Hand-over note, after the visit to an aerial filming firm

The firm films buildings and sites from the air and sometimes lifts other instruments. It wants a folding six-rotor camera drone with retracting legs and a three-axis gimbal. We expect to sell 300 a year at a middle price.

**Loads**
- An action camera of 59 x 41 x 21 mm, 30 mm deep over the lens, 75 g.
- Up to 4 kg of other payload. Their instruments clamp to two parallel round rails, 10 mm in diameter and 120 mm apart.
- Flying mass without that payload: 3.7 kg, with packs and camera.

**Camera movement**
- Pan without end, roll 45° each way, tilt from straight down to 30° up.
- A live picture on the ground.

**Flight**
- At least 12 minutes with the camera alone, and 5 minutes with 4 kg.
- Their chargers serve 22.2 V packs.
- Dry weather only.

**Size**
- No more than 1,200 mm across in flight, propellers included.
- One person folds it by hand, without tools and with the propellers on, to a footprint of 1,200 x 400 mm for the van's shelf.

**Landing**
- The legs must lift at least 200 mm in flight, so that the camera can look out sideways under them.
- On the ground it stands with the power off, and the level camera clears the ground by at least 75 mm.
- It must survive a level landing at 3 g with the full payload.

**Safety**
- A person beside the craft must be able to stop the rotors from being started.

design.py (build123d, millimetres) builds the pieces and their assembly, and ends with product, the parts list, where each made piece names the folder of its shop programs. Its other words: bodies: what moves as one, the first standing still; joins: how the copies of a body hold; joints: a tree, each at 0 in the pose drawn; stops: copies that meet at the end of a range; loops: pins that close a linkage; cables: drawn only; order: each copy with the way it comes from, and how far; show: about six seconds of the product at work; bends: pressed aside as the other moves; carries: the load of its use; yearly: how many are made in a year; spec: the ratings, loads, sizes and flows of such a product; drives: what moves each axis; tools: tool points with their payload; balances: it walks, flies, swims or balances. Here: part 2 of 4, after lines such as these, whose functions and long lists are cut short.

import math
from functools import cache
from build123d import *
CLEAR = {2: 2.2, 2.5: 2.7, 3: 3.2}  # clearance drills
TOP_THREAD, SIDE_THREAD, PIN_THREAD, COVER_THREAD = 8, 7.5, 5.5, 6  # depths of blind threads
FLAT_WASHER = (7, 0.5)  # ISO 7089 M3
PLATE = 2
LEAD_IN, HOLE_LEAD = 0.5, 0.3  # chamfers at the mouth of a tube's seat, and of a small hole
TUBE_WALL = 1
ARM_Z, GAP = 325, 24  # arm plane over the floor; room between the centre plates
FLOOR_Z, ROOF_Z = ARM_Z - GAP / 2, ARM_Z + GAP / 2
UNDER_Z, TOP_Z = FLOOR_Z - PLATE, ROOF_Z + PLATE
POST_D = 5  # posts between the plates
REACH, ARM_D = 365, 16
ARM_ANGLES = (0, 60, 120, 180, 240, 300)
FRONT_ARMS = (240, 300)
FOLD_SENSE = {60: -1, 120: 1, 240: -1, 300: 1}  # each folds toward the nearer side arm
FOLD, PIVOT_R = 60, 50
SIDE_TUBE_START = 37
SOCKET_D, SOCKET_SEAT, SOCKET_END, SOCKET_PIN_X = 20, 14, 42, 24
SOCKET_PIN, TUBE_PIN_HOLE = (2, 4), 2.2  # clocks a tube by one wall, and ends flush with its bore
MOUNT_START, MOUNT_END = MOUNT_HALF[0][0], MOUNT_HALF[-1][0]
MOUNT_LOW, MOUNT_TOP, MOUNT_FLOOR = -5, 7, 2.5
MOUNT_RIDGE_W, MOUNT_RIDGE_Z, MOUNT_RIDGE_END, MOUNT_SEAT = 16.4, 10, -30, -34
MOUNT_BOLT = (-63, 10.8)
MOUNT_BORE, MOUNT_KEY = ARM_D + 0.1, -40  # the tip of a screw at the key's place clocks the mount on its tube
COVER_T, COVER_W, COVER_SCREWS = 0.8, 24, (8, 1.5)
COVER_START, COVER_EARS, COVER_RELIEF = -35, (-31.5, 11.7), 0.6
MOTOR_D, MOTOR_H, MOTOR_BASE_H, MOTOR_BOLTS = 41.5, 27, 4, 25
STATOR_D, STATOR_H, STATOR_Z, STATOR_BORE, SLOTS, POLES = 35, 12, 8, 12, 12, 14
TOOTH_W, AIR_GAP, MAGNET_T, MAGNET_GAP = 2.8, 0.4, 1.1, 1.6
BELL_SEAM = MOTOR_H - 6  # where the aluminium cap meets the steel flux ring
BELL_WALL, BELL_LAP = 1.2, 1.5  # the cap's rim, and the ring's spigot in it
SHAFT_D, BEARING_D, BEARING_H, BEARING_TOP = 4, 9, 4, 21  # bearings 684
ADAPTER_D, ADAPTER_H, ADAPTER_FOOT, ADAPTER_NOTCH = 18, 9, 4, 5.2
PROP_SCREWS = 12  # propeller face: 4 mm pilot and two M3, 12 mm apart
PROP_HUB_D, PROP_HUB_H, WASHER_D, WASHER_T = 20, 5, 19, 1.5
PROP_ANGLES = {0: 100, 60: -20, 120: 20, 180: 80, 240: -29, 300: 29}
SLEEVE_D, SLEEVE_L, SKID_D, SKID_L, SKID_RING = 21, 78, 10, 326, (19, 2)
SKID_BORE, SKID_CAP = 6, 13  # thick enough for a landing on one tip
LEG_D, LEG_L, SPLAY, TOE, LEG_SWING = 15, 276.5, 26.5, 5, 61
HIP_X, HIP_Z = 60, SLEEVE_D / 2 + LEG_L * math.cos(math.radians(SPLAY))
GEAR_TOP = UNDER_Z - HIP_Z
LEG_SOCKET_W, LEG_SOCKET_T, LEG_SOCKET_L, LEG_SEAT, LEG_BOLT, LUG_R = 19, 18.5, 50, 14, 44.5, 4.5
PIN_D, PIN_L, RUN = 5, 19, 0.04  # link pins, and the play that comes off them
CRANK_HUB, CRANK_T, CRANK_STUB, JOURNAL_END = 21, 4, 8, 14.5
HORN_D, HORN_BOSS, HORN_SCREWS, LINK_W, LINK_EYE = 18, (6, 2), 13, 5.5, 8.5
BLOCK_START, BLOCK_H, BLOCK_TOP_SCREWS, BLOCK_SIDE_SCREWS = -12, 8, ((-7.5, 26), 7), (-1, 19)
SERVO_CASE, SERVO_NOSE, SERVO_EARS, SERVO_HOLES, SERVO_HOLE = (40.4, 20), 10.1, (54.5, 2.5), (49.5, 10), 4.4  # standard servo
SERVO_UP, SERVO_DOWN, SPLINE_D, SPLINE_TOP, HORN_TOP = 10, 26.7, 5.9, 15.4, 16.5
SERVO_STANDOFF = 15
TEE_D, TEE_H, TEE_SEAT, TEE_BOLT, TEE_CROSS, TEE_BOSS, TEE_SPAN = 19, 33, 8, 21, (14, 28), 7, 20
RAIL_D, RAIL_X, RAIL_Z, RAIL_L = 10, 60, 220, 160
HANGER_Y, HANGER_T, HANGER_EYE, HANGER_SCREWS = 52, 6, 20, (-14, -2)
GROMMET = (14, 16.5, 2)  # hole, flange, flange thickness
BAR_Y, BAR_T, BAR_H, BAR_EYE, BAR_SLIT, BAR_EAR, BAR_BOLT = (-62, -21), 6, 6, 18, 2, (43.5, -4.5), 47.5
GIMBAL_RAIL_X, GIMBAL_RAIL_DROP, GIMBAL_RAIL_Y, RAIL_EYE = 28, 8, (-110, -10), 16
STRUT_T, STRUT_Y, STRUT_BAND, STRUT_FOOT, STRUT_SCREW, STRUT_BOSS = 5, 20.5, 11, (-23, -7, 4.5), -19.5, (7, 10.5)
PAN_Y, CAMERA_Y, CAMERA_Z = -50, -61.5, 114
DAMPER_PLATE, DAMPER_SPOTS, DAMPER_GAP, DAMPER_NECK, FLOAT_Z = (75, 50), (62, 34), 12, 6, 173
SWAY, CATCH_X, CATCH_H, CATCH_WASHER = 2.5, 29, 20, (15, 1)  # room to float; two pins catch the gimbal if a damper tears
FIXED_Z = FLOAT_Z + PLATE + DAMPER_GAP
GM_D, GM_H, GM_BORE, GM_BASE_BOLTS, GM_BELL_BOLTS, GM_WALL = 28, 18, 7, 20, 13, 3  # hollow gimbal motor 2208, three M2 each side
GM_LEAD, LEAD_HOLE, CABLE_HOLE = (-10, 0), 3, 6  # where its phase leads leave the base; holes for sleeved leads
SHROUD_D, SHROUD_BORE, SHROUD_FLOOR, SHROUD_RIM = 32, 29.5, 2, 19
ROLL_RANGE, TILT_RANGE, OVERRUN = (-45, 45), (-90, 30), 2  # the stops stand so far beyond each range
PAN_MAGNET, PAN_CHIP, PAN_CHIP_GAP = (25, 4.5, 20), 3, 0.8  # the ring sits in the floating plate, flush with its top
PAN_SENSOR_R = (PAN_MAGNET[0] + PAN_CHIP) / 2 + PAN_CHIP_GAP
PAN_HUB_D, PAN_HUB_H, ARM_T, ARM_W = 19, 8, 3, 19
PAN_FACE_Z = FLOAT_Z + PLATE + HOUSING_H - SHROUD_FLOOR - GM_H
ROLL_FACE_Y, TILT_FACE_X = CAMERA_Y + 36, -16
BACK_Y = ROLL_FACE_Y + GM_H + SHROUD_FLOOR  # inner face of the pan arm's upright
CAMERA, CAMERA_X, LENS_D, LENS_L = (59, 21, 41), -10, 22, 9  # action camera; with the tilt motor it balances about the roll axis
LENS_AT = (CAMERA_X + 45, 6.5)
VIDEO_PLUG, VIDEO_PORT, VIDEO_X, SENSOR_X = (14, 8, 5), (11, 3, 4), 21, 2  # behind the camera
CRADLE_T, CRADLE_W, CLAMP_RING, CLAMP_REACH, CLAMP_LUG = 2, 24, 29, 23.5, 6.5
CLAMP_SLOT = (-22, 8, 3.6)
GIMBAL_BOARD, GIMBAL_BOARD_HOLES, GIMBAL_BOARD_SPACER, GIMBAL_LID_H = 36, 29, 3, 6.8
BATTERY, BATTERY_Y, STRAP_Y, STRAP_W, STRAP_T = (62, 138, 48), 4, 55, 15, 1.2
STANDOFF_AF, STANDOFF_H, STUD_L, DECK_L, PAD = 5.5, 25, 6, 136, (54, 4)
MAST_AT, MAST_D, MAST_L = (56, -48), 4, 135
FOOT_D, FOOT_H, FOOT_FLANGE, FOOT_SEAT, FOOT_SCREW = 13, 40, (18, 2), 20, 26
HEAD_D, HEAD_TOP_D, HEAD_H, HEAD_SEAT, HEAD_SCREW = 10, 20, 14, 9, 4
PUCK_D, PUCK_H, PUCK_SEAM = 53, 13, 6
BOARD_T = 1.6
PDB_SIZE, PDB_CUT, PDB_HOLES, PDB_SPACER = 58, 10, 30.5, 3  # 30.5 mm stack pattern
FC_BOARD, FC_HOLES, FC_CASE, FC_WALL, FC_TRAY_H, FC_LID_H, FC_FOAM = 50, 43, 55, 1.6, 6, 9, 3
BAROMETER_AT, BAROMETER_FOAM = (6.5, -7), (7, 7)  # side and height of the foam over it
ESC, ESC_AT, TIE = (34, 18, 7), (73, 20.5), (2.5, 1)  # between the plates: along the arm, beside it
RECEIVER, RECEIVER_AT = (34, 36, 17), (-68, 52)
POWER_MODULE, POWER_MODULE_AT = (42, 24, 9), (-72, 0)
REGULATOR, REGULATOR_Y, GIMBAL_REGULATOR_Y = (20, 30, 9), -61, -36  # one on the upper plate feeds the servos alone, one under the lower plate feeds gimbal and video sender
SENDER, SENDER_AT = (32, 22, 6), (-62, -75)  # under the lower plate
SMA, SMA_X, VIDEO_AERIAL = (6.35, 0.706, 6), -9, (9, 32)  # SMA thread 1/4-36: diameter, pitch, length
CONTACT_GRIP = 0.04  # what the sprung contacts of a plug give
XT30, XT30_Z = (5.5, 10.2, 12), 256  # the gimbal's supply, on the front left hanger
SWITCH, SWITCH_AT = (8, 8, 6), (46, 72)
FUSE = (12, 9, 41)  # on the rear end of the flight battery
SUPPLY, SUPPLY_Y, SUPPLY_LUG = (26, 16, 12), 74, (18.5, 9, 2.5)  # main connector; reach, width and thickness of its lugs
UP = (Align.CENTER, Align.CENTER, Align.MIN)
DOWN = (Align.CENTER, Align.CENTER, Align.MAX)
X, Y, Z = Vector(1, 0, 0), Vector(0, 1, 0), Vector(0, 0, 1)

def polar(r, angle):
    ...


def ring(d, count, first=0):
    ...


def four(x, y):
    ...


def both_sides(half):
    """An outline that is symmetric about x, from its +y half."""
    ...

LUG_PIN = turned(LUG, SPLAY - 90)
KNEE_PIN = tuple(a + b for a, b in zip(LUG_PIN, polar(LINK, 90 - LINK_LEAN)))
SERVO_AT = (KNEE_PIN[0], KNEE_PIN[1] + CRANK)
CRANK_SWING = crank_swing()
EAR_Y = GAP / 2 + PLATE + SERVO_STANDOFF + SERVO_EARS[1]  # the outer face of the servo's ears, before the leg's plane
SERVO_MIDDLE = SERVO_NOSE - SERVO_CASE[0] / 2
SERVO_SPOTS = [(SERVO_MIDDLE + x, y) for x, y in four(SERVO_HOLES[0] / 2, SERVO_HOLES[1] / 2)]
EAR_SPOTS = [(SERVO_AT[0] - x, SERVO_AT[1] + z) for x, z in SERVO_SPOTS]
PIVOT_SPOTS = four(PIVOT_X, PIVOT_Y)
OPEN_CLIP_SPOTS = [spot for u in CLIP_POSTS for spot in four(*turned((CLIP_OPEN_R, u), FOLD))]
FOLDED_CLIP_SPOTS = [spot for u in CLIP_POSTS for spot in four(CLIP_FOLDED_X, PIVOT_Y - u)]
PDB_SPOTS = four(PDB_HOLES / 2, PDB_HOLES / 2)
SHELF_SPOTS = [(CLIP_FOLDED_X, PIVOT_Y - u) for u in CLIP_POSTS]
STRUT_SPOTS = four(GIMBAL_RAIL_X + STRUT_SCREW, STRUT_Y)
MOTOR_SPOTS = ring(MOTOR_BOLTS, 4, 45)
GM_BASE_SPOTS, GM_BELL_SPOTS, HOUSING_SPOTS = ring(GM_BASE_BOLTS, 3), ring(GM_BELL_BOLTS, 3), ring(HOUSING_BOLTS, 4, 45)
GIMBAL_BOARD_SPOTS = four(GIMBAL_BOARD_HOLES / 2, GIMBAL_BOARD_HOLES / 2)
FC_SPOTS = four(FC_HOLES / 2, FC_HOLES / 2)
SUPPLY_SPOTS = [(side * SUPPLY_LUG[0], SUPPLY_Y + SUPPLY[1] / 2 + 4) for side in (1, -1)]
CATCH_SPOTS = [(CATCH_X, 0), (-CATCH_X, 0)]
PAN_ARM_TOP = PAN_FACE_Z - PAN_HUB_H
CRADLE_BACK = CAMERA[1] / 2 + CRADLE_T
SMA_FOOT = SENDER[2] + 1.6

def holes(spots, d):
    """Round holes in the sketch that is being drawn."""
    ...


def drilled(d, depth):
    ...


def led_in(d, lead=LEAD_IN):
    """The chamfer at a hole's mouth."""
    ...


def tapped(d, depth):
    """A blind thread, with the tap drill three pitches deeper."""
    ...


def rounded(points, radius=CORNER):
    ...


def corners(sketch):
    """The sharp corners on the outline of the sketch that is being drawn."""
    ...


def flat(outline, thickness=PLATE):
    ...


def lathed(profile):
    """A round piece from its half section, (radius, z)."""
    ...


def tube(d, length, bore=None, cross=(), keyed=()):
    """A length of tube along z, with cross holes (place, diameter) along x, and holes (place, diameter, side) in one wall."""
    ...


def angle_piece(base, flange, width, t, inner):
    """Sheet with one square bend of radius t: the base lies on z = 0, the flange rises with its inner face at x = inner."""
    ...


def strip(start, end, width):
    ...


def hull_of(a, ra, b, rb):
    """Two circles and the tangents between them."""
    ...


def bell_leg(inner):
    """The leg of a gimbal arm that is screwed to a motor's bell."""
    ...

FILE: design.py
def make_pan_arm():
    inner, axis = BACK_Y - PAN_Y, PAN_ARM_TOP - CAMERA_Z
    with BuildSketch() as upright:
        strip(2 * ARM_T, axis, ARM_W)
        with Locations((axis, 0)):
            RectangleRounded(GIMBAL_BOARD, GIMBAL_BOARD, 4)
        holes([(axis, 0)], CABLE_HOLE)
        holes([(axis + x, y) for x, y in GM_BASE_SPOTS], CLEAR[2])
        holes([(axis + GM_LEAD[0], 0)], LEAD_HOLE)
        holes([(axis + x, y) for x, y in GIMBAL_BOARD_SPOTS], 2)
    return angle_piece(bell_leg(inner), upright.sketch, ARM_W, ARM_T, inner)


def make_roll_arm():
    inner, axis = GM_H + SHROUD_FLOOR - TILT_FACE_X, ROLL_FACE_Y - CAMERA_Y
    with BuildSketch() as side:
        strip(2 * ARM_T, axis, ARM_W)
        with Locations((axis, 0)):
            Circle(SHROUD_D / 2 - 1)
        fillet([v for v in corners(side) if v.X > 3 * ARM_T], 6)
        holes([(axis, 0)], CABLE_HOLE)
        holes([(axis + x, y) for x, y in GM_BASE_SPOTS], CLEAR[2])
        holes([(axis + GM_LEAD[0], 0)], LEAD_HOLE)
    return angle_piece(bell_leg(inner), side.sketch, ARM_W, ARM_T, inner)


def make_camera_cradle():
    """Back plate on z = 0, with the camera toward -x; the flange is screwed to the tilt motor's bell."""
    inner = -TILT_FACE_X - CRADLE_T
    with BuildSketch() as back:
        strip(-CAMERA_X - CAMERA[0], inner - CRADLE_T, CRADLE_W)
        with Locations((-LENS_AT[0], 0)):
            SlotCenterToCenter(2 * CLAMP_REACH, 8, rotation=90)
        fillet([v for v in corners(back) if v.X < 0], 3)
        holes(both_sides([(-LENS_AT[0], CLAMP_REACH)]), 2)
        with Locations((-VIDEO_X, 0)):
            RectangleRounded(VIDEO_PLUG[0] + 2, VIDEO_PLUG[1] + 2, 1.5, mode=Mode.SUBTRACT)
    with BuildSketch() as flange:
        strip(2 * CRADLE_T, CRADLE_BACK, CRADLE_W)
        with Locations((CRADLE_BACK, 0)):
            Circle(CRADLE_W / 2)
        with Locations((2 * CRADLE_T, 0)):
            Rectangle(CRADLE_W, 2 * CRADLE_W, align=(Align.MAX, Align.CENTER), mode=Mode.SUBTRACT)
        holes([(CRADLE_BACK, 0)], CABLE_HOLE)
        holes([(CRADLE_BACK + x, y) for x, y in GM_BELL_SPOTS], CLEAR[2])
    return angle_piece(back.sketch, flange.sketch, CRADLE_W, CRADLE_T, inner)


def make_lens_clamp():
    """About the lens; its two screws draw the camera against the cradle."""
    screws = [(0, side * CLAMP_REACH - LENS_AT[1]) for side in (1, -1)]
    with BuildSketch() as clamp:
        add(hull_of((0, 0), CLAMP_RING / 2, screws[1], CLAMP_LUG / 2))
        with Locations((0, screws[0][1] / 2)):
            SlotCenterToCenter(screws[0][1], CLAMP_LUG, rotation=90)
        fillet(corners(clamp), 1.6)
        holes([(0, 0)], LENS_D + 0.4)
        holes(screws, CLEAR[2])
        with Locations((0, CLAMP_SLOT[0])):
            SlotOverall(*CLAMP_SLOT[1:], rotation=90, mode=Mode.SUBTRACT)
    return flat(clamp.sketch)


# ---------------------------------------------------------------- mast
def make_mast_foot():
    r, (flange, t) = FOOT_D / 2, FOOT_FLANGE
    with BuildPart() as foot:
        add(lathed([(0, 0), (flange / 2, 0), (flange / 2, t), (r, t + 2.5), (r, FOOT_H - 9), (r - 2.5, FOOT_H), (0, FOOT_H)]))
        with Locations((0, 0, FOOT_H)):
            drilled(MAST_D + 0.1, FOOT_H - FOOT_SEAT)
            led_in(MAST_D + 0.1, HOLE_LEAD)
        with Locations(Plane.XY.reverse()):
            tapped(3, TOP_THREAD)
        with Locations(Plane((r, 0, FOOT_SCREW), Y, X)):
            drilled(3, r)
    return foot.part


def make_mast():
    with BuildPart() as mast:
        Cylinder(MAST_D / 2, MAST_L, align=UP)
    return mast.part


def make_mast_head():
    r = HEAD_D / 2
    with BuildPart() as head:
        add(lathed([(0, 0), (r - 1, 0), (r, 1), (r, HEAD_H - 6.5), (HEAD_TOP_D / 2, HEAD_H - 1.5), (HEAD_TOP_D / 2, HEAD_H), (0, HEAD_H)]))
        with Locations(Plane.XY.reverse()):
            drilled(MAST_D + 0.1, HEAD_SEAT)
            led_in(MAST_D + 0.1, HOLE_LEAD)
        with Locations(Plane((r, 0, HEAD_SCREW), Y, X)):
            drilled(3, r)
    return head.part


# ---------------------------------------------------------------- boards and their cases
def square_board(size, spots, d):
    with BuildPart() as board:
        with BuildSketch():
            RectangleRounded(size, size, 3)
            holes(spots, d)
        extrude(amount=BOARD_T)
    return board.part


def make_distribution_board():
    with BuildPart() as board:
        with BuildSketch() as outline:
            Rectangle(PDB_SIZE, PDB_SIZE)
            chamfer(outline.vertices(), PDB_CUT)
            holes(PDB_SPOTS, CLEAR[3])
        extrude(amount=BOARD_T)
    return board.part


def make_flight_board():
    return square_board(FC_BOARD, FC_SPOTS, 2.7)


def make_gimbal_board():
    return square_board(GIMBAL_BOARD, GIMBAL_BOARD_SPOTS, CLEAR[2])


def make_flight_tray():
    with BuildPart() as tray:
        with BuildSketch():
            RectangleRounded(FC_CASE, FC_CASE, 5)
        extrude(amount=FC_TRAY_H + BOARD_T)
        with BuildSketch(Plane.XY.offset(FC_WALL)):
            RectangleRounded(FC_CASE - 2 * FC_WALL, FC_CASE - 2 * FC_WALL, 5 - FC_WALL)
        extrude(amount=FC_TRAY_H, mode=Mode.SUBTRACT)
        with Locations(*FC_SPOTS):
            Cylinder(2.7, FC_TRAY_H, align=UP)
            Hole(0.85)
    return tray.part


def case_lid(size, height, spots, screw, windows):
    """A lid whose four posts press the board at z = 0; plugs reach the board through windows (side, width) in its walls."""
    with BuildPart() as lid:
        with BuildSketch():
            RectangleRounded(size, size, 5)
        extrude(amount=height)
        chamfer(lid.edges().group_by(Axis.Z)[-1], 0.8)
        with BuildSketch():
            RectangleRounded(size - 2 * FC_WALL, size - 2 * FC_WALL, 5 - FC_WALL)
            for side, width in windows:
                with Locations(polar(size / 2, side)):
                    Rectangle(4 * FC_WALL, width, rotation=side)
        extrude(amount=height - FC_WALL, mode=Mode.SUBTRACT)
        with Locations(*spots):
            Cylinder(2.5, height - FC_WALL, align=UP)
            Hole(screw / 2)
    return lid.part


def make_flight_lid():
    return case_lid(FC_CASE, FC_LID_H, FC_SPOTS, 2.5, [(side, 36) for side in (0, 90, 180, 270)])


def make_gimbal_lid():
    return case_lid(GIMBAL_BOARD + 1, GIMBAL_LID_H + FC_WALL, GIMBAL_BOARD_SPOTS, 2.4, [(side, 22) for side in (0, 90, 180, 270)])


def make_flight_foam():
    with BuildSketch() as pad:
        RectangleRounded(FC_CASE - 5, FC_CASE - 5, 4)
    return flat(pad.sketch, FC_FOAM)


def make_barometer_foam():
    """Open-cell foam under the lid keeps draught and light off the barometer."""
    with BuildSketch() as pad:
        RectangleRounded(BAROMETER_FOAM[0], BAROMETER_FOAM[0], 1.5)
    return flat(pad.sketch, BAROMETER_FOAM[1])


# ---------------------------------------------------------------- bought pieces
CAP_HEAD = {2: (3.8, 1.5), 2.5: (4.5, 2), 3: (5.5, 2.5)}  # ISO 4762: head, key
BUTTON_HEAD = {2.5: (4.7, 1.4, 1.5), 3: (5.7, 1.65, 2)}  # ISO 7380: head, height, key


@cache
def make_screw(name):
    """A screw from its standard's name; the head bears on z = 0."""
    standard, size = name.split()
    d, length = map(float, size.lstrip("M").split("x"))
    shank = [(0, -length), (0.38 * d, -length), (d / 2, 0.12 * d - length), (d / 2, 0)]
    if standard == "ISO4762":
        head, key = CAP_HEAD[d]
        height, profile = d, shank + [(head / 2, 0), (head / 2, 0.9 * d), (head / 2 - 0.08 * d, d), (0, d)]
    elif standard == "ISO7380":
        head, height, key = BUTTON_HEAD[d]
        profile = shank + [(head / 2, 0), (head / 2, 0.15 * height), (0.44 * head, 0.45 * height), (0.34 * head, 0.8 * height), (0.22 * head, height), (0, height)]
    elif standard == "TAPPING":
        height, key, profile = 1.8, 1.3, [(0, -length), (0.2, -length), (d / 2, 0.8 * d - length), (d / 2, 0), (2.1, 0), (2.1, 1.1), (1.4, 1.8), (0, 1.8)]
    else:
        height, key, profile = 0, d / 2, shank + [(0, 0)]
    with BuildPart() as screw:
        add(lathed(profile))
        with BuildSketch(Plane.XY.offset(height)):
            RegularPolygon(key / 2, 6, major_radius=False)
        extrude(amount=-0.55 * (height or 2), mode=Mode.SUBTRACT)
    return screw.part


def make_lock_nut():
    d, across, height, collar = 3, 5.5, 2.4, 1.6  # ISO 10511
    with BuildPart() as nut:
        with BuildSketch():
            RegularPolygon(across / 2, 6, major_radius=False)
        extrude(amount=height)
        Cone(across / 2 - 0.05, 0.4 * across, height + collar, align=UP)
        Hole(d / 2)
    return nut.part


def make_post():
    return tube(POST_D, GAP, bore=3)


def hexagon_standoff(height, stud=0):
    """M3, tapped right through, or at the top only if it stands on a stud."""
    with BuildPart() as standoff:
        with BuildSketch():
            RegularPolygon(STANDOFF_AF / 2, 6, major_radius=False)
        extrude(amount=height)
        with Locations((0, 0, height)):
            drilled(3, TOP_THREAD if stud else height)
        if stud:
            Cylinder(3 / 2, stud, align=DOWN)
    return standoff.part


def make_deck_standoff():
    return hexagon_standoff(STANDOFF_H, STUD_L)


def make_servo_standoff():
    return hexagon_standoff(SERVO_STANDOFF)


def make_socket_pin():
    d, length = SOCKET_PIN
    r, bore = d / 2, d / 2 - 0.4
    with BuildPart() as pin:
        add(lathed([(bore, 0), (r - 0.2, 0), (r, 0.45), (r, length - 0.45), (r - 0.2, length), (bore, length)]))
        Box(d, 0.25, length, align=(Align.MIN, Align.CENTER, Align.MIN), mode=Mode.SUBTRACT)
    return pin.part


def make_motor_base():
    with BuildPart() as base:
        with BuildSketch():
            Circle(MOTOR_D / 2)
            holes(ring(27, 4), 11)  # open between the four arms
            holes(MOTOR_SPOTS, 3)
        extrude(amount=MOTOR_BASE_H)
        chamfer(base.faces().sort_by(Axis.Z)[0].outer_wire().edges(), 1)
        Cylinder(STATOR_BORE / 2, BEARING_TOP, align=UP)
        Hole(BEARING_D / 2 - 0.8)
        Cylinder(BEARING_D / 2, BEARING_H + 1, align=UP, mode=Mode.SUBTRACT)
        with Locations((0, 0, BEARING_TOP)):
            drilled(BEARING_D, BEARING_H)
    return base.part


def stator_sheet():
    with BuildSketch() as sheet:
        Circle(STATOR_D / 2)
        Circle(STATOR_D / 2 - 1, mode=Mode.SUBTRACT)
        with PolarLocations(STATOR_D / 2, SLOTS, 180 / SLOTS):
            Rectangle(4, 1.8, mode=Mode.SUBTRACT)
        with PolarLocations(STATOR_D / 4, SLOTS):
            Rectangle(STATOR_D / 2 - 1, TOOTH_W)
        Circle(STATOR_BORE / 2 + 2.5)
        Circle(STATOR_BORE / 2, mode=Mode.SUBTRACT)
    return sheet.sketch


def make_motor_stator():
    with BuildPart() as stator:
        extrude(Pos(0, 0, STATOR_Z) * stator_sheet(), amount=STATOR_H)
    return stator.part


def make_motor_winding():
    """Twelve coils of ten turns, joined by the star ring under the stack."""
    with BuildPart() as winding:
        with BuildSketch(Plane.XY.offset(STATOR_Z - 2)):
            with PolarLocations(0, SLOTS):
                Polygon((9, -2), (15.8, -3.5), (15.8, 3.5), (9, 2), align=None)
        extrude(amount=STATOR_H + 4)
        extrude(Pos(0, 0, STATOR_Z) * stator_sheet(), amount=STATOR_H, mode=Mode.SUBTRACT)
        add(lathed([(8, STATOR_Z - 2.5), (10, STATOR_Z - 2.5), (10, STATOR_Z - 1), (8, STATOR_Z - 1)]))
    return winding.part


def make_motor_bell():
    """The bell's vented cap, which carries the flux ring."""
    r, seat = MOTOR_D / 2, ADAPTER_D / 2 + 0.5
    with BuildPart() as bell:
        add(lathed([(SHAFT_D / 2, BEARING_TOP + 0.3), (2.7, BEARING_TOP + 0.3), (2.7, MOTOR_H - 4), (seat, MOTOR_H - 4), (r - BELL_WALL, MOTOR_H - 4.4), (r - BELL_WALL, BELL_SEAM),
                    (r - 0.3, BELL_SEAM), (r, BELL_SEAM + 0.3), (r, MOTOR_H - 3), (r - 1, MOTOR_H - 2), (seat, MOTOR_H), (SHAFT_D / 2, MOTOR_H)]))
        with BuildSketch(Plane.XY.offset(MOTOR_H)):
            with PolarLocations(0, 6, 30):
                add(rounded([(11, -3), (18, -6.5), (18, 6.5), (11, 3)], 1.5))  # cooling windows
        extrude(amount=-5, mode=Mode.SUBTRACT)
        with Locations(*ring(PROP_SCREWS, 2, 90)):
            Hole(2.5 / 2)
    return bell.part


def make_motor_magnets():
    """Fourteen N42SH magnets bonded in their steel flux ring, which is the bell's whole wall below the seam."""
    r, face, skirt = MOTOR_D / 2, STATOR_D / 2 + AIR_GAP, MOTOR_BASE_H + 0.5
    bore, spigot, top = face + MAGNET_T, r - BELL_WALL, BELL_SEAM + BELL_LAP
    with BuildPart() as magnets:
        add(lathed([(bore, skirt), (r, skirt), (r, BELL_SEAM - 0.3), (r - 0.3, BELL_SEAM), (spigot, BELL_SEAM), (spigot, top), (bore, top)]))
        with BuildSketch(Plane.XY.offset(STATOR_Z - 0.5)):
            Circle(bore)
            Circle(face, mode=Mode.SUBTRACT)
            with PolarLocations(face, POLES):
                Rectangle(3 * MAGNET_T, MAGNET_GAP, mode=Mode.SUBTRACT)
        extrude(amount=STATOR_H + 1)
    return magnets.part


def make_motor_shaft():
    """With its circlip under the lower bearing; the top pilots adapter and propeller."""
    r, top = SHAFT_D / 2 - 0.02, MOTOR_H + ADAPTER_H + PROP_HUB_H
    return lathed([(0, -0.8), (r, -0.8), (r, 0.3), (2.8, 0.3), (2.8, 0.9), (r, 0.9), (r, top - 0.4), (r - 0.4, top), (0, top)])


def ball_bearing(bore, d, height):
    a, b = bore / 2 + (d - bore) / 6, d / 2 - (d - bore) / 6
    return lathed([(bore / 2, 0), (a, 0), (a, 0.3), (b, 0.3), (b, 0), (d / 2, 0), (d / 2, height), (b, height), (b, height - 0.3), (a, height - 0.3), (a, height), (bore / 2, height)])


def make_motor_bearing():
    return ball_bearing(SHAFT_D + 0.02, BEARING_D, BEARING_H)


def make_gimbal_motor_base():
    with BuildPart() as base:
        add(lathed([(7, 0), (GM_D / 2, 0), (GM_D / 2, GM_WALL), (8, GM_WALL), (8, 14), (7, 14), (7, 11), (6.3, 11), (6.3, 4), (7, 4)]))
        with Locations(*GM_BASE_SPOTS):
            Hole(2 / 2)
    return base.part


def make_gimbal_motor_winding():
    with BuildPart() as winding:
        with BuildSketch(Plane.XY.offset(GM_WALL + 1.5)):
            Circle(11.3)
            Circle(8, mode=Mode.SUBTRACT)
            with PolarLocations(11, SLOTS):
                Rectangle(4, 0.8, mode=Mode.SUBTRACT)
        extrude(amount=9)
    return winding.part


def make_gimbal_motor_bell():
    bore, shaft, r = GM_BORE / 2, 4.47, GM_D / 2
    with BuildPart() as bell:
        add(lathed([(bore, 0.3), (5.2, 0.3), (5.2, 0.9), (shaft, 0.9), (shaft, 14.1), (5.2, 14.1), (5.2, GM_H - GM_WALL), (11.7, GM_H - GM_WALL), (11.7, GM_WALL + 0.5), (r, GM_WALL + 0.5), (r, GM_H), (bore, GM_H)]))
        with Locations(*[(x, y, GM_H) for x, y in GM_BELL_SPOTS]):
            drilled(2, GM_WALL + 0.5)
    return bell.part


def make_gimbal_motor_bearing():
    return ball_bearing(9, 14, 3)


def make_slip_ring_stator():
    return lathed([(0, -1), (5.5, -1), (5.5, 0), (3.2, 0), (3.2, 14), (1.5, 14), (1.5, 8), (0, 8)])


def make_slip_ring_rotor():
    return lathed([(0, 8.2), (1.45, 8.2), (1.45, 14.2), (GM_BORE / 2 - 0.03, 14.2), (GM_BORE / 2 - 0.03, 19), (0, 19)])


def make_damper():
    """Silicone ball between z = 0 and the gap, with a neck and a head for each plate."""
    neck = DAMPER_NECK / 2
    half = [(1.5, -PLATE - 1.5), (3.6, -PLATE - 1.5), (4.3, -PLATE), (neck, -PLATE), (neck, 0), (4.2, 0), (4.2, 1)]
    with BuildPart() as damper:
        with BuildSketch(Plane.XZ):
            with BuildLine():
                Polyline(*[(r, DAMPER_GAP - z) for r, z in half[::-1]], *half)
                ThreePointArc(half[-1], (6.2, DAMPER_GAP / 2), (half[-1][0], DAMPER_GAP - half[-1][1]))
            make_face()
        revolve(axis=Axis.Z)
    return damper.part


def make_sleeve(hole, length):
    """Silicone sleeving that lines a hole for leads."""
    return tube(hole - 0.05, length, bore=hole - 1)


def make_grommet():
    (hole, flange, t), half, bore = GROMMET, HANGER_T / 2, RAIL_D / 2 - 0.2
    side = [(bore, half + t), (flange / 2 - 0.8, half + t), (flange / 2, half + t - 0.8), (flange / 2, half), (hole / 2, half)]
    return lathed(side + [(r, -z) for r, z in side[::-1]])


def tube_plug(bore, head):
    core, rib = bore / 2 - 0.3, bore / 2 + 0.25
    ribs = [corner for z in (-7, -4.6, -2.2) for corner in ((core, z), (rib, z + 0.9), (rib, z + 1.7), (core, z + 1.7))]
    return lathed([(0, -7), *ribs, (core, 0), (head / 2, 0), (head / 2, 1.2), (head / 2 - 1, 2), (0, 2)])


def make_rail_plug():
    return tube_plug(RAIL_D - 2 * TUBE_WALL, RAIL_D + 1)


def make_skid_cap():
    return tube_plug(SKID_BORE, SKID_CAP)


def make_servo_case():
    with BuildPart() as case:
        with BuildSketch(Plane.XY.offset(-SERVO_DOWN)):
            with Locations((SERVO_MIDDLE, 0)):
                RectangleRounded(*SERVO_CASE, 1)
        extrude(amount=SERVO_UP + SERVO_DOWN)
        with BuildSketch():
            with Locations((SERVO_MIDDLE, 0)):
                RectangleRounded(SERVO_EARS[0], SERVO_CASE[1], 1.6)
            holes(SERVO_SPOTS, SERVO_HOLE)
        extrude(amount=SERVO_EARS[1])
        with Locations((0, 0, SERVO_UP)):
            Cylinder(6.5, 1.6, align=UP)
            Cylinder(SPLINE_D / 2 + 0.05, 4, mode=Mode.SUBTRACT)
    return case.part


def make_servo_output():
    return lathed([(0, SERVO_UP - 1.9), (SPLINE_D / 2, SERVO_UP - 1.9), (SPLINE_D / 2, SPLINE_TOP), (0, SPLINE_TOP)])


def make_servo_horn():
    """Aluminium disc horn on the 25-tooth spline, with its centre screw."""
    r, low = SPLINE_D / 2, SERVO_UP + 2.1
    with BuildPart() as horn:
        add(lathed([(r, low), (4.5, low), (4.5, HORN_TOP - 3), (HORN_D / 2, HORN_TOP - 3), (HORN_D / 2, HORN_TOP), (2.8, HORN_TOP), (2.8, HORN_TOP + 1.6), (0, HORN_TOP + 1.6), (0, SPLINE_TOP), (r, SPLINE_TOP)]))
        with Locations(*ring(HORN_SCREWS, 2)):
            Hole(2.5 / 2)
    return horn.part


def soft_box(size, radius):
    with BuildPart() as box:
        Box(*size, align=UP)
        fillet(box.edges(), radius)
    return box.part


def make_flight_battery():
    return soft_box(BATTERY, 4)


def make_pack_fuse():
    return soft_box(FUSE, 1.5)


def band(width, height, radius, t, wide, head):
    """A closed strap round a section that stands on y = 0, with its buckle or head (size, place)."""
    with BuildPart() as strap:
        with BuildSketch():
            with Locations((0, height / 2)):
                RectangleRounded(width + 2 * t, height + 2 * t, radius + t)
                RectangleRounded(width, height, radius, mode=Mode.SUBTRACT)
        extrude(amount=wide / 2, both=True)
        with Locations(head[1]):
            Box(*head[0])
    return strap.part


def make_battery_strap():
    height = PLATE + PAD[1] + BATTERY[2]
    return band(BATTERY[0], height, 4, STRAP_T, STRAP_W, ((1.8, 22, STRAP_W), (-BATTERY[0] / 2 - STRAP_T - 0.6, height - 18)))


def make_cable_tie():
    height = PLATE + ESC[2]
    return band(ESC[1], height, 1, TIE[1], TIE[0], ((4.5, 2.6, 4.5), (0, height + 1.5)))


def make_socket_tie():
    height = HANGER_T + XT30[1]
    return band(XT30[0], height, 0.3, TIE[1], TIE[0], ((4.5, 2.6, 4.5), (0, -TIE[1] - 1.3)))


def make_speed_controller():
    """Sleeved board: heat spreader under the tie, capacitor at the supply end (-x)."""
    with BuildPart() as controller:
        Box(*ESC, align=UP)
        fillet(controller.edges().filter_by(Axis.X), 1.5)
        with Locations((4 - ESC[0] / 2, 0, ESC[2] - 2)):
            Cylinder(3.5, ESC[1] - 4, rotation=(90, 0, 0))
    return controller.part


def module(size, sockets):
    """A cased module with a shallow recess in its top and a row of sockets in its +x end."""
    with BuildPart() as case:
        with BuildSketch():
            RectangleRounded(*size[:2], 3)
        extrude(amount=size[2])
        chamfer(case.edges().group_by(Axis.Z)[-1], 1)
        with BuildSketch(Plane.XY.offset(size[2])):
            RectangleRounded(size[0] - 8, size[1] - 8, 1)
        extrude(amount=-0.4, mode=Mode.SUBTRACT)
        with Locations((size[0] / 2, 0, size[2] / 2)):
            with GridLocations(0, (size[1] - 6) / sockets, 1, sockets):
                Box(4, (size[1] - 6) / sockets - 1, min(size[2] - 3, 8), mode=Mode.SUBTRACT)
    return case.part


def make_receiver():
    with BuildPart() as receiver:
        add(module(RECEIVER, 7))
        with BuildSketch(Plane.XY.offset(RECEIVER[2] - 0.4)):
            with GridLocations(6.5, 0, 4, 1):
                SlotOverall(RECEIVER[1] - 11, 2.5, rotation=90)  # ribs
        extrude(amount=1)
    return receiver.part


def make_power_module():
    return module(POWER_MODULE, 3)


def make_servo_regulator():
    return module(REGULATOR, 2)


def make_video_sender():
    with BuildPart() as sender:
        add(module(SENDER, 2))
        with Locations((SMA_X, 0)):
            Cylinder(SMA[0] / 2, SMA_FOOT + SMA[2], align=UP)
    return sender.part


def make_video_aerial():
    """Its nut is screwed down on the SMA socket, from z = 0."""
    (d, length), bore = VIDEO_AERIAL, SMA[0] / 2
    return lathed([(bore, 0), (d / 2, 0), (d / 2, 9), (d / 2 - 1, 11), (d / 2 - 1.5, length - 1.5), (d / 2 - 3, length), (0, length), (0, SMA[2]), (bore, SMA[2])])


def make_safety_switch():
    with BuildPart() as switch:
        Box(*SWITCH, align=UP)
        Cylinder(2.5, SWITCH[2] + 2, align=UP)
    return switch.part


def make_supply_socket():
    """Two 8 mm contacts in a keyed shell with a lug at each side; its mouth is at +y."""
    (width, depth, height), (reach, lug_w, lug_t) = SUPPLY, SUPPLY_LUG
    with BuildPart() as socket:
        Box(width, depth + 8, height, align=(Align.CENTER, Align.MIN, Align.MIN))
        chamfer(socket.edges().filter_by(Axis.Y).group_by(Axis.X)[0].sort_by(Axis.Z)[-1], 2)
        with BuildSketch():
            with Locations((0, depth / 2 + 4)):
                SlotCenterToCenter(2 * reach, lug_w)
            holes([(x, y - SUPPLY_Y) for x, y in SUPPLY_SPOTS], CLEAR[3])
        extrude(amount=lug_t)
        with Locations((0, depth + 8, height / 2)):
            Box(width - 4, 16, height - 3, mode=Mode.SUBTRACT)
    return socket.part


def make_supply_plug():
    with BuildPart() as plug:
        Box(*SUPPLY, align=(Align.CENTER, Align.MIN, Align.MIN))
        chamfer(plug.edges().filter_by(Axis.Y).group_by(Axis.X)[0].sort_by(Axis.Z)[-1], 2)
        with Locations((0, 0, SUPPLY[2] / 2)):
            Box(SUPPLY[0] - 4, 15, SUPPLY[2] - 3 + CONTACT_GRIP)
    return plug.part


def make_gimbal_socket():
    """XT30, its mouth at the top."""
    with BuildPart() as socket:
        Box(*XT30, align=UP)
        with Locations((0, 0, XT30[2])):
            Box(XT30[0] - 1.4, XT30[1] - 1.4, 12, mode=Mode.SUBTRACT)
    return socket.part


def make_gimbal_plug():
    with BuildPart() as plug:
        Box(*XT30[:2], 7, align=UP)
        Box(XT30[0] - 1.4 + CONTACT_GRIP, XT30[1] - 1.4, 11)
    return plug.part


def puck_half(rim, crown, crown_r):
    """Half of the GPS case, from the seam at height rim to its flat crown."""
    r, way = PUCK_D / 2, math.copysign(1, crown - rim)
    with BuildPart() as shell:
        with BuildSketch(Plane.XZ):
            with BuildLine():
                Polyline((r, rim), (r - 1.5, rim), (r - 5, crown - way * 3), (crown_r, crown - way * 1.5), (0, crown - way * 1.5), (0, crown), (crown_r, crown))
                Bezier((crown_r, crown), (r - 3, crown - way * 0.6), (r, crown - way * 2.5), (r, rim))
            make_face()
        revolve(axis=Axis.Z)
    return shell.part


def make_gps_base():
    return puck_half(PUCK_SEAM, 0, HEAD_TOP_D / 2 + 4)


def make_gps_lid():
    return puck_half(PUCK_SEAM, PUCK_H, 6)


def make_gps_module():
    """Receiver and compass board under its patch aerial."""
    with BuildPart() as module_board:
        with Locations((0, 0, 1.5)):
            Box(16, 14, 2.5, align=UP)
        with Locations((0, 0, 4)):
            Cylinder(20, 1.2, align=UP)
            Box(25, 25, 5, align=UP)
    return module_board.part


def make_camera():
    """Its lens looks along -y; the origin is the middle of the side that faces the tilt motor."""
    front = Plane.XZ.offset(CAMERA[1] / 2)
    with BuildPart() as camera:
        Box(*CAMERA, align=(Align.MIN, Align.CENTER, Align.CENTER))
        fillet(camera.edges().filter_by(Axis.Y), 2)
        with BuildSketch(front):
            with Locations((12.5, 6)):
                Rectangle(13, 16)  # status display
            with Locations((11.5, -11)):
                Circle(5.5)  # mode button
                Circle(4.7, mode=Mode.SUBTRACT)
            with Locations((23, -7.5), (23, -14)):
                Circle(1.8)  # lamps
        extrude(amount=-0.6, mode=Mode.SUBTRACT)
        with Locations((14, 0, CAMERA[2] / 2)):
            Cylinder(5, 1.6)  # shutter button
        with Locations(Plane((VIDEO_X - CAMERA_X, CAMERA[1] / 2, 0), X, Y)):
            Box(*VIDEO_PORT, align=DOWN, mode=Mode.SUBTRACT)
    return camera.part


def make_camera_display():
    with BuildPart() as display:
        Box(13, 16, 0.5, align=UP)
    return display.part


def make_camera_lens():
    r = LENS_D / 2
    return lathed([(0, 0), (r, 0), (r, LENS_L - 2), (r - 1, LENS_L - 1), (r - 4, LENS_L - 1), (r - 4.5, LENS_L - 2), (4, LENS_L - 0.7), (0, LENS_L)])


def make_video_plug():
    with BuildPart() as plug:
        Box(*VIDEO_PLUG, align=UP)
        chamfer(plug.edges().group_by(Axis.Z)[-1], 0.8)
        Box(VIDEO_PORT[0], VIDEO_PORT[1] + CONTACT_GRIP, VIDEO_PORT[2] - 0.5, align=DOWN)
    return plug.part


def make_pan_magnet():
    with BuildPart() as magnet:
        add(tube(*PAN_MAGNET))
        chamfer(magnet.edges().filter_by(GeomType.CIRCLE).group_by(SortBy.RADIUS)[-1], HOLE_LEAD)
    return magnet.part


def make_pan_sensor():
    """Its chip stands at the origin, beside the ring magnet's rim."""
    with BuildPart() as sensor:
        with Locations((0, 2.5)):
            Box(9, 11, 0.8, align=UP)
        Box(PAN_CHIP, PAN_CHIP, 1.7, align=UP)
    return sensor.part


def make_cradle_sensor():
    with BuildPart() as sensor:
        Box(16, 14, 1, align=UP)
        Box(4, 4, 2, align=UP)
        with Locations((-5.5, 0)):
            Box(4, 8, 3.5, align=UP)
    return sensor.part


# ---------------------------------------------------------------- where each copy goes, in the order of assembly
# Every screw and stud without a lock nut takes medium thread locker, but for the tapping screws in plastic.
PLACES, BODIES, JOINS, JOINTS, DRIVES, STOPS, LOOPS, BENDS, ORDER, CABLES = {}, {"frame": []}, [], [], [], [], [], [], [], []

class Site:
    """The coordinates of one unit and the body that it moves with; hand -1 mirrors x."""

    def __init__(self, place=Location(), body="frame", hand=1):
        self.place, self.body, self.hand = place, body, hand

    def point(self, p):
        p = Vector(p)
        return (self.place * Pos(self.hand * p.X, p.Y, p.Z)).position

    def way(self, d):
        return self.point(d) - self.point((0, 0, 0))

    def at(self, p=(0, 0, 0), z=Z, x=None, y=None):
        """A place at p, by its z and x axes or by its x and y axes."""
        x = self.way(x or (Y if abs(Vector(z).X) > 0.5 else X))
        return Location(Plane(self.point(p), x, x.cross(self.way(y)) if y else self.way(z)))

    def sub(self, p=(0, 0, 0), body=None, **axes):
        return Site(self.at(p, **axes), body or self.body)

    def moving(self, body):
        return Site(self.place, body, self.hand)

    def fit(self, piece, p=(0, 0, 0), **axes):
        PLACES.setdefault(piece, []).append(self.at(p, **axes))
        name = f"{piece}-{len(PLACES[piece])}"
        BODIES.setdefault(self.body, []).append(name)
        return name

    def step(self, copies, way, travel=40, **more):
        return {"put": [copies] if isinstance(copies, str) else copies, "from": listed(self.way(way)), "travel": travel, **more}

    def screws(self, piece, points, way, travel=None):
        """Screws or nuts that come from way and bear at these points."""
        length = float(piece.rpartition("x")[2]) if "x" in piece[-5:] else 6
        return self.step([self.fit(piece, p, z=way) for p in points], way, travel or length + 2)

    def hinge(self, name, on, p, axis, **more):
        JOINTS.append({"name": name, "type": "hinge", "on": on, "moves": self.body, "at": listed(self.point(p)), "axis": listed(self.way(axis) * self.hand), **more})


def listed(v):
    return [round(c, 4) for c in v]


def level(spots, z):
    return [(x, y, z) for x, y in spots]


def group(name, steps):
    ORDER.append({"group": name, "steps": steps})
    return "@" + name


HUB = Site()
ARMS, ROTORS, TUBES, CLIPS = {}, {}, {}, {}
hand_of = lambda angle: "ccw" if angle % 120 == 0 else "cw"
colour_of = lambda angle: "red" if angle in FRONT_ARMS else "black"


def build_arm(number, angle):
    """Tube, mount, motor and adapter, and the socket of a folding arm."""
    arm = ARMS[angle] = Site(Pos(0, 0, ARM_Z) * Rot(0, 0, angle), f"arm {number}" if angle in FOLD_SENSE else "frame")
    tip, colour = arm.sub((REACH, 0, 0)), colour_of(angle)
    motor = tip.sub((0, 0, MOUNT_TOP))
    rotor = ROTORS[angle] = motor.sub(body=f"rotor {number}", x=polar(1, PROP_ANGLES[angle] - angle))
    mount = tip.fit(f"Motor mount {colour}")
    if angle in FOLD_SENSE:
        TUBES[angle] = arm.fit("Folding tube", (PIVOT_R + SOCKET_SEAT, 0, 0), z=X, x=Z)
    else:
        TUBES[angle] = arm.fit("Side tube", (SIDE_TUBE_START, 0, 0), z=X, x=Z)
    JOINS.append([mount, TUBES[angle], "clamp"])
    base, bell = motor.fit("Motor base"), rotor.fit("Motor bell")
    unit = [base, motor.fit("Motor stator"), motor.fit("Motor winding"), *[motor.fit("Motor bearing", (0, 0, z)) for z in (1, BEARING_TOP - BEARING_H)], bell, rotor.fit("Motor magnets"), rotor.fit("Motor shaft")]
    steps = [
        {"put": [mount]},
        tip.step(TUBES[angle], -X),
        tip.screws("Button screw M2.5x4", [(MOUNT_KEY, 0, -MOUNT_RIDGE_Z)], -Z),
        tip.screws("Cap screw M2.5x12", level(both_sides([MOUNT_BOLT]), MOUNT_LOW), -Z),
        tip.step(unit, Z),
        tip.screws("Button screw M3x6", level(MOTOR_SPOTS, MOUNT_TOP - MOUNT_FLOOR), -Z, 20),
        tip.step(tip.fit(f"Mount cover {colour}", (0, 0, MOUNT_LOW - COVER_T)), -Z, 20),
        tip.screws("Button screw M2.5x5", level(both_sides([COVER_EARS]), MOUNT_LOW - COVER_T), -Z),
        tip.screws("Button screw M2.5x5", [(MOUNT_END + COVER_T, side * COVER_SCREWS[0], COVER_SCREWS[1]) for side in (1, -1)], X),
        rotor.step(rotor.fit(f"Prop adapter {hand_of(angle)}", (0, 0, MOTOR_H)), Z, 20),
        rotor.screws("Cap screw M2.5x8", level(ring(PROP_SCREWS, 2, 90), MOTOR_H + ADAPTER_FOOT), Z, 16),
    ]
    if angle in FOLD_SENSE:
        socket, pin = arm.fit(f"Pivot socket {colour}", (PIVOT_R, 0, 0)), arm.fit("Socket pin", (PIVOT_R + SOCKET_PIN_X, 0, ARM_D / 2 - TUBE_WALL))
        JOINS.extend([[socket, TUBES[angle], "glue"], [pin, socket, "press"]])
        steps += [arm.step(socket, -X), arm.step(pin, Z, 10)]
    rotor.hinge(f"rotor {number}", arm.body, (0, 0, 0), Z if hand_of(angle) == "ccw" else -Z)
    DRIVES.append({"joint": f"rotor {number}", "by": [base, bell], "rated": 0.27, "peak": 0.42, "speed": 46200})
    return group(f"arm {number}", steps)


def build_gear(side, hand):
    """One retract unit with its leg: servo, crank and link raise the leg about its post."""
    gear = Site(Pos(hand * HIP_X, 0, HIP_Z) * Rot(0, 0, hand * TOE), hand=hand)
    crank, link, leg = (gear.moving(f"{side} {name}") for name in ("crank", "link", "leg"))
    upright = lambda u, y=0: Vector(u[0], y, u[1])
    down, out, arm = upright(polar(1, SPLAY - 90)), upright(polar(1, SPLAY)), -Z
    face, foot = GAP / 2 + PLATE, down * LEG_L
    tee, skid = leg.fit("Skid tee", foot, z=-down, x=out), leg.fit("Skid tube", foot - Y * SKID_L / 2, z=Y, x=out)
    socket, leg_tube = leg.fit("Leg socket", x=down, y=out), leg.fit("Leg tube", down * LEG_SEAT, z=down, x=out)
    JOINS.append([skid, tee, "glue"])
    steps, (_, ring_t) = [{"put": [tee]}, leg.step(skid, Y, SKID_L)], SKID_RING
    for end in (Y, -Y):
        tip = foot + end * SKID_L / 2
        for piece, back in (("Skid ring", SLEEVE_L + 1.5 * ring_t), ("Skid sleeve", SLEEVE_L + ring_t), ("Skid ring", ring_t / 2), ("Skid cap", 0)):
            JOINS.append([copy := leg.fit(piece, tip - end * back, z=end), skid, "press"])  # foam and rings are stretched on, the cap's ribs squeezed in
            steps.append(leg.step(copy, end, back + 10))
    bolt = foot - down * TEE_BOLT
    steps += [
        leg.step(leg_tube, -down), leg.screws("Button screw M3x25", [bolt - out * TEE_SPAN / 2], -out), leg.screws("Lock nut M3", [bolt + out * TEE_SPAN / 2], out),
        leg.step(socket, -down), leg.screws("Cap screw M3x25", [down * LEG_BOLT - out * LEG_SOCKET_W / 2], -out),
    ]
    for end in (1, -1):
        steps.append(leg.step(leg.fit("Pivot bush", Y * end * LEG_SOCKET_T / 2, z=end * Y), end * Y, 10))
    whole_leg = group(f"{side} leg", steps)

    servo, ears = upright(SERVO_AT, -EAR_Y), [upright(spot) for spot in EAR_SPOTS]
    case, output = gear.fit("Servo case", servo, z=Y, x=-X), crank.fit("Servo output", servo, z=Y, x=arm)
    block, lever = gear.fit("Gear block", (0, 0, GEAR_TOP)), crank.fit("Gear crank", upright(SERVO_AT), z=-Y, x=arm)
    cheek_screws = lambda end: gear.screws("Button screw M3x8", [(0, end * face, 0)] + [(x, end * face, GEAR_TOP - BLOCK_H / 2) for x in BLOCK_SIDE_SCREWS], end * Y)
    pins = [upright(KNEE_PIN), upright(LUG_PIN)]
    steps = [
        {"put": [gear.fit("Servo cheek", (0, PLATE / 2 - face, 0), x=X, y=Z)]},
        gear.step([gear.fit("Servo standoff", p - Y * face, z=-Y) for p in ears], -Y, 10),
        gear.screws("Button screw M3x8", [p - Y * GAP / 2 for p in ears], Y),
        gear.step(gear.fit("Crank bush", upright(SERVO_AT, -GAP / 2), z=Y), Y, 10),
        gear.step([block, gear.fit("Post", (0, -GAP / 2, 0), z=Y)], Y),
        cheek_screws(-1),
        gear.step(lever, Y),
        gear.step([case, output, crank.fit("Servo horn", servo, z=Y, x=arm)], -Y),
        crank.screws("Cap screw M2.5x20", [upright(SERVO_AT, CRANK_T / 2) + arm * end * HORN_SCREWS / 2 for end in (1, -1)], Y),
        gear.step(gear.fit("Journal bush", upright(SERVO_AT, GAP / 2), z=-Y), Y, 10),
        gear.step(whole_leg, Y, 60),
        gear.step([link.fit("Link pin", p, z=Y) for p in pins], Y, 25),
    ]
    along = (pins[1] - pins[0]).normalized()
    for end in (1, -1):
        steps += [gear.step(link.fit("Gear link", pins[0] + Y * end * (PIN_L + PLATE) / 2, z=Y, x=along), end * Y, 10),
                  link.screws("Button screw M3x6", [p + Y * end * (PIN_L / 2 + PLATE) for p in pins], end * Y)]
    steps += [gear.step(gear.fit("Pivot cheek", (0, face - PLATE / 2, 0), x=X, y=Z), Y, 20), cheek_screws(1),
              gear.screws("Washer M3", [p - Y * EAR_Y for p in ears], -Y),  # last, when the servo has settled in line with the crank on its wide ear holes
              gear.screws("Button screw M3x8", [p - Y * (EAR_Y + FLAT_WASHER[1]) for p in ears], -Y)]
    crank.hinge(f"{side} retract", "frame", upright(SERVO_AT), Y, range=[0, CRANK_SWING])
    STOPS.append({"joint": f"{side} retract", "at": 0, "between": [lever, block]})
    link.hinge(f"{side} knee", crank.body, pins[0], -Y)
    leg.hinge(f"{side} leg", "frame", (0, 0, 0), -Y)
    LOOPS.append({"between": [link.body, leg.body], "at": listed(gear.point(pins[1])), "axis": listed(gear.way(Y))})
    DRIVES.append({"joint": f"{side} retract", "by": [case, output], "rated": 1.1, "peak": 3.2, "speed": 100})
    return gear, group(f"{side} gear", steps)


def sleeved(site, hole, length, p, way, piece):
    """The step that bonds a sleeve in a hole of the piece, from its mouth at p, which faces way."""
    sleeve = site.fit(f"Sleeve {hole}x{length}", p, z=-way)
    JOINS.append([sleeve, piece, "glue"])
    return site.step(sleeve, way, length + 1)


def gimbal_motor(name, stator, rating, clocked=0):
    """A gimbal motor whose base lies on the site's origin; gives the site of its bell and its copies."""
    bell = stator.sub(body=name, x=polar(1, clocked))
    copies = [stator.fit("Gimbal motor base"), bell.fit("Gimbal motor bell"), stator.fit("Gimbal motor winding"), *[stator.fit("Gimbal motor bearing", (0, 0, z)) for z in (1, 11)]]
    DRIVES.append({"joint": name, "by": copies[:2], "rated": 0.03, "peak": 0.045, "speed": rating})  # 0.075 N m an ampere: 0.4 A steady, 0.6 A stalled on 7.4 V
    return bell, copies


def build_gimbal():
    """From the camera's cradle inward: tilt, roll and pan, then the damper plates."""
    pan_stator = HUB.sub((0, PAN_Y, PAN_FACE_Z + GM_H), z=-Z, x=Y)
    roll_stator = HUB.sub((0, ROLL_FACE_Y + GM_H, CAMERA_Z), "pan", z=-Y, x=-Z)
    tilt_stator = HUB.sub((TILT_FACE_X - GM_H, CAMERA_Y, CAMERA_Z), "roll", z=X, x=-Y)
    pan, pan_motor = gimbal_motor("pan", pan_stator, 120)
    roll, roll_motor = gimbal_motor("roll", roll_stator, 200, -90)
    tilt, tilt_motor = gimbal_motor("tilt", tilt_stator, 200)
    yoke, cradle = HUB.moving("pan"), HUB.moving("tilt")
    yoke.hinge("pan", "frame", (0, PAN_Y, CAMERA_Z), Z)
    HUB.moving("roll").hinge("roll", "pan", (0, CAMERA_Y, CAMERA_Z), Y, range=list(ROLL_RANGE))
    cradle.hinge("tilt", "roll", (0, CAMERA_Y, CAMERA_Z), -X, range=list(TILT_RANGE))
    base_screws = lambda site, piece, grip: site.screws(piece, level(GM_BASE_SPOTS, -grip), -Z)
    bell_screws = lambda site, piece, grip: site.screws(piece, level(GM_BELL_SPOTS, GM_H + grip), Z)
    base_sleeves = lambda site, arm: [sleeved(site, hole, length, (*spot, -SHROUD_FLOOR - ARM_T), -Z, arm) for hole, length, spot in ((CABLE_HOLE, ARM_T, (0, 0)), (LEAD_HOLE, SHROUD_FLOOR + ARM_T, GM_LEAD))]

    back = cradle.fit("Camera cradle", (0, CAMERA_Y + CRADLE_BACK, CAMERA_Z), z=-Y, x=-X)
    sensor = cradle.fit("Cradle sensor", (SENSOR_X, CAMERA_Y + CRADLE_BACK, CAMERA_Z), z=Y, x=X)
    JOINS.append([sensor, back, "glue"])  # foam tape
    tilt_unit = group("tilt unit", [{"put": tilt_motor}, tilt.step(back, Z), bell_screws(tilt, "Cap screw M2x5", CRADLE_T), cradle.step(sensor, Y, 10),
                                    sleeved(tilt, CABLE_HOLE, ARM_T, (0, 0, GM_H + CRADLE_T), Z, back),
                                    tilt.step(tilt_stator.fit("Tilt shroud", (0, 0, -SHROUD_FLOOR)), -Z)])
    side = HUB.moving("roll").fit("Roll arm", (0, ROLL_FACE_Y, CAMERA_Z), z=-Y, x=-X)
    roll_unit = group("roll unit", [
        {"put": roll_motor}, roll.step(side, Z), bell_screws(roll, "Cap screw M2x6", ARM_T), sleeved(roll, CABLE_HOLE, ARM_T, (0, 0, GM_H + ARM_T), Z, side),
        tilt.step(tilt_unit, X, 60), base_screws(tilt_stator, "Cap screw M2x8", SHROUD_FLOOR + ARM_T), *base_sleeves(tilt_stator, side),
        roll.step(roll_stator.fit("Motor shroud", (0, 0, -SHROUD_FLOOR)), -Z)])

    housing, slip_ring = pan_stator.fit("Pan housing", (0, 0, -SHROUD_FLOOR)), [pan_stator.fit("Slip ring stator", (0, 0, -SHROUD_FLOOR)), pan.fit("Slip ring rotor", (0, 0, -SHROUD_FLOOR))]
    JOINS.extend([[slip_ring[0], housing, "glue"], [slip_ring[1], pan_motor[1], "glue"]])  # soft silicone, which gives to run-out
    hub, upright = pan.fit("Pan hub", (0, 0, GM_H)), yoke.fit("Pan arm", (0, PAN_Y, PAN_ARM_TOP), z=-Z, x=Y)
    board = yoke.sub((0, BACK_Y + ARM_T, CAMERA_Z), z=Y, x=X)
    board_top = GIMBAL_BOARD_SPACER + BOARD_T
    hung = HUB.sub((0, PAN_Y, 0))
    floating, fixed = hung.fit("Floating plate", (0, 0, FLOAT_Z + PLATE / 2)), hung.fit("Fixed plate", (0, 0, FIXED_Z + PLATE / 2))
    magnet, reader = hung.fit("Pan magnet", (0, 0, FLOAT_Z + PLATE), z=-Z), yoke.fit("Pan sensor", (0, PAN_Y + PAN_SENSOR_R, PAN_ARM_TOP))
    JOINS.extend([[magnet, floating, "glue"], [reader, upright, "glue"]])
    pan_plate = group("floating plate", [{"put": [floating]}, HUB.step(magnet, -Z, 10)])
    pan_yoke = group("pan yoke", [{"put": [upright]}, HUB.step(reader, Z, 10)])
    catch_top = FLOAT_Z + PLATE + CATCH_H
    dampers = [hung.fit("Damper", p) for p in level(four(DAMPER_SPOTS[0] / 2, DAMPER_SPOTS[1] / 2), FLOAT_Z + PLATE)]
    struts = [hung.fit("Gimbal strut", (x, y, RAIL_Z - GIMBAL_RAIL_DROP), x=(math.copysign(1, x), 0, 0), y=Z) for x, y in four(GIMBAL_RAIL_X, STRUT_Y)]
    hanger = group("gimbal hanger", [{"put": [fixed]}, HUB.step(struts, Z), hung.screws("Button screw M2.5x6", level(STRUT_SPOTS, FIXED_Z), -Z)])
    return group("gimbal", [
        {"put": [housing]}, pan.step(pan_motor, Z), base_screws(pan_stator, "Cap screw M2x5", SHROUD_FLOOR), pan.step(slip_ring, -Z, 25),
        sleeved(pan_stator, LEAD_HOLE, SHROUD_FLOOR, (*GM_LEAD, -SHROUD_FLOOR), -Z, housing),
        HUB.step(pan_plate, -Z, 10), hung.screws("Cap screw M2x4", level(HOUSING_SPOTS, FLOAT_Z), -Z),
        pan.step(hub, Z, 15), pan.step(pan_yoke, Z), bell_screws(pan, "Cap screw M2x14", PAN_HUB_H + ARM_T), sleeved(pan, CABLE_HOLE, PAN_HUB_H + ARM_T, (0, 0, GM_H + PAN_HUB_H + ARM_T), Z, hub),
        HUB.step(roll_unit, -Z, 70), base_screws(roll_stator, "Cap screw M2x8", SHROUD_FLOOR + ARM_T), *base_sleeves(roll_stator, upright),
        board.step([board.fit("Spacer M2x3", p) for p in level(GIMBAL_BOARD_SPOTS, 0)], Z, 10), board.step(board.fit("Gimbal board", (0, 0, GIMBAL_BOARD_SPACER)), Z, 10),
        board.step(board.fit("Gimbal lid", (0, 0, board_top)), Z, 15), board.screws("Cap screw M2x16", level(GIMBAL_BOARD_SPOTS, board_top + GIMBAL_LID_H + FC_WALL), Z),
        HUB.step(dampers, Z, 20), HUB.step(hanger, Z, 30),
        hung.step([hung.fit("Spacer M3x20", p) for p in level(CATCH_SPOTS, FLOAT_Z + PLATE)], Z, 25), hung.screws("Button screw M3x30", level(CATCH_SPOTS, FLOAT_Z), -Z),
        hung.step([hung.fit("Catch washer", p) for p in level(CATCH_SPOTS, catch_top)], Z, 10), hung.screws("Lock nut M3", level(CATCH_SPOTS, catch_top + CATCH_WASHER[1]), Z),
    ])


def build_carrier(gimbal):
    """The gimbal on its rails, under the two cross bars."""
    z = RAIL_Z - GIMBAL_RAIL_DROP
    bars = [HUB.fit("Cross bar", (0, y, RAIL_Z), x=X, y=Z) for y in BAR_Y]
    rails = [HUB.fit("Gimbal rail", (side * GIMBAL_RAIL_X, GIMBAL_RAIL_Y[0], z), z=Y) for side in (1, -1)]
    JOINS.extend([rail, bar, "glue"] for rail in rails for bar in bars)
    plugs = [HUB.fit("Rail plug", (side * GIMBAL_RAIL_X, GIMBAL_RAIL_Y[0], z), z=-Y) for side in (1, -1)]
    JOINS.extend([plug, rail, "press"] for plug, rail in zip(plugs, rails))
    return bars, group("carrier", [
        {"put": [gimbal]}, HUB.step(bars, Z), HUB.step(rails, -Y, 110), HUB.step(plugs, -Y, 10),
        HUB.screws("Set screw M3x5", [(x, PAN_Y + y, z + RAIL_D / 2 + 5) for x, y in four(GIMBAL_RAIL_X, STRUT_Y)], Z),
    ])


def build_flight_controller():
    case = HUB.sub((0, 0, TOP_Z + FC_FOAM))
    tray, lid_z = case.fit("Flight tray"), FC_TRAY_H + BOARD_T
    lid, pad = case.fit("Flight lid", (0, 0, lid_z)), case.fit("Barometer foam", (*BAROMETER_AT, lid_z + FC_LID_H - FC_WALL - BAROMETER_FOAM[1] / 2))
    JOINS.append([pad, lid, "glue"])
    lined_lid = group("flight lid", [{"put": [lid]}, case.step(pad, -Z, 10)])
    return tray, group("flight controller", [
        {"put": [tray]}, case.step(case.fit("Flight board", (0, 0, FC_TRAY_H)), Z, 10), case.step(lined_lid, Z, 15),
        case.screws("Tapping screw 2.2x16", level(FC_SPOTS, lid_z + FC_LID_H), Z)])


def build_upper_plate():
    """The upper plate takes the mast's foot and the main connector before it closes the hub."""
    plate, socket = HUB.fit("Upper plate", (0, 0, ROOF_Z + PLATE / 2)), HUB.fit("Supply socket", (0, SUPPLY_Y, TOP_Z))
    return plate, socket, group("upper plate", [
        {"put": [plate]}, HUB.step(MAST.fit("Mast foot", (0, 0, TOP_Z)), Z), MAST.screws("Button screw M3x8", [(0, 0, ROOF_Z)], -Z),
        HUB.step(socket, Z), HUB.screws("Button screw M3x10", level(SUPPLY_SPOTS, ROOF_Z), -Z), HUB.screws("Lock nut M3", level(SUPPLY_SPOTS, TOP_Z + SUPPLY_LUG[2]), Z)])


def tie_controller(angle, site):
    """A speed controller on the plate whose top is the site's z = 0."""
    CONTROLLERS[angle] = site
    controller, tie = site.fit("Speed controller"), site.fit("Cable tie", (0, 0, -PLATE), x=Y, y=Z)
    JOINS.append([tie, controller, "tie"])
    return [site.step(controller, Z, 10), {"put": [tie], "in_place": "tied"}]


MAST, CONTROLLERS = HUB.sub((*MAST_AT, 0), x=polar(1, -35)), {}
NUMBER = {angle: k + 1 for k, angle in enumerate(ARM_ANGLES)}
arm_groups = {angle: build_arm(NUMBER[angle], angle) for angle in ARM_ANGLES}
GEARS, gear_groups = zip(build_gear("right", 1), build_gear("left", -1))
cross_bars, carrier = build_carrier(build_gimbal())
flight_tray, flight_controller = build_flight_controller()
upper_plate, supply_socket, upper_group = build_upper_plate()
shelf_posts = [(side * x, y) for side in (1, -1) for x, y in SHELF_SPOTS]
post_spots = PIVOT_SPOTS + OPEN_CLIP_SPOTS + FOLDED_CLIP_SPOTS
aerial_spots = [(side * SHELF_SPOTS[1][0], SHELF_SPOTS[1][1]) for side in (1, -1)]

# lower plate: posts, shelves, distribution board, hangers and legs
lower_plate, sender = HUB.fit("Lower plate", (0, 0, FLOOR_Z - PLATE / 2)), HUB.fit("Video sender", (*SENDER_AT, UNDER_Z), z=-Z)
gimbal_regulator = HUB.fit("Servo regulator", (0, GIMBAL_REGULATOR_Y, UNDER_Z), z=-Z, x=-Y)
JOINS += [[copy, lower_plate, "glue"] for copy in (sender, gimbal_regulator)]  # foam tape, which peels off
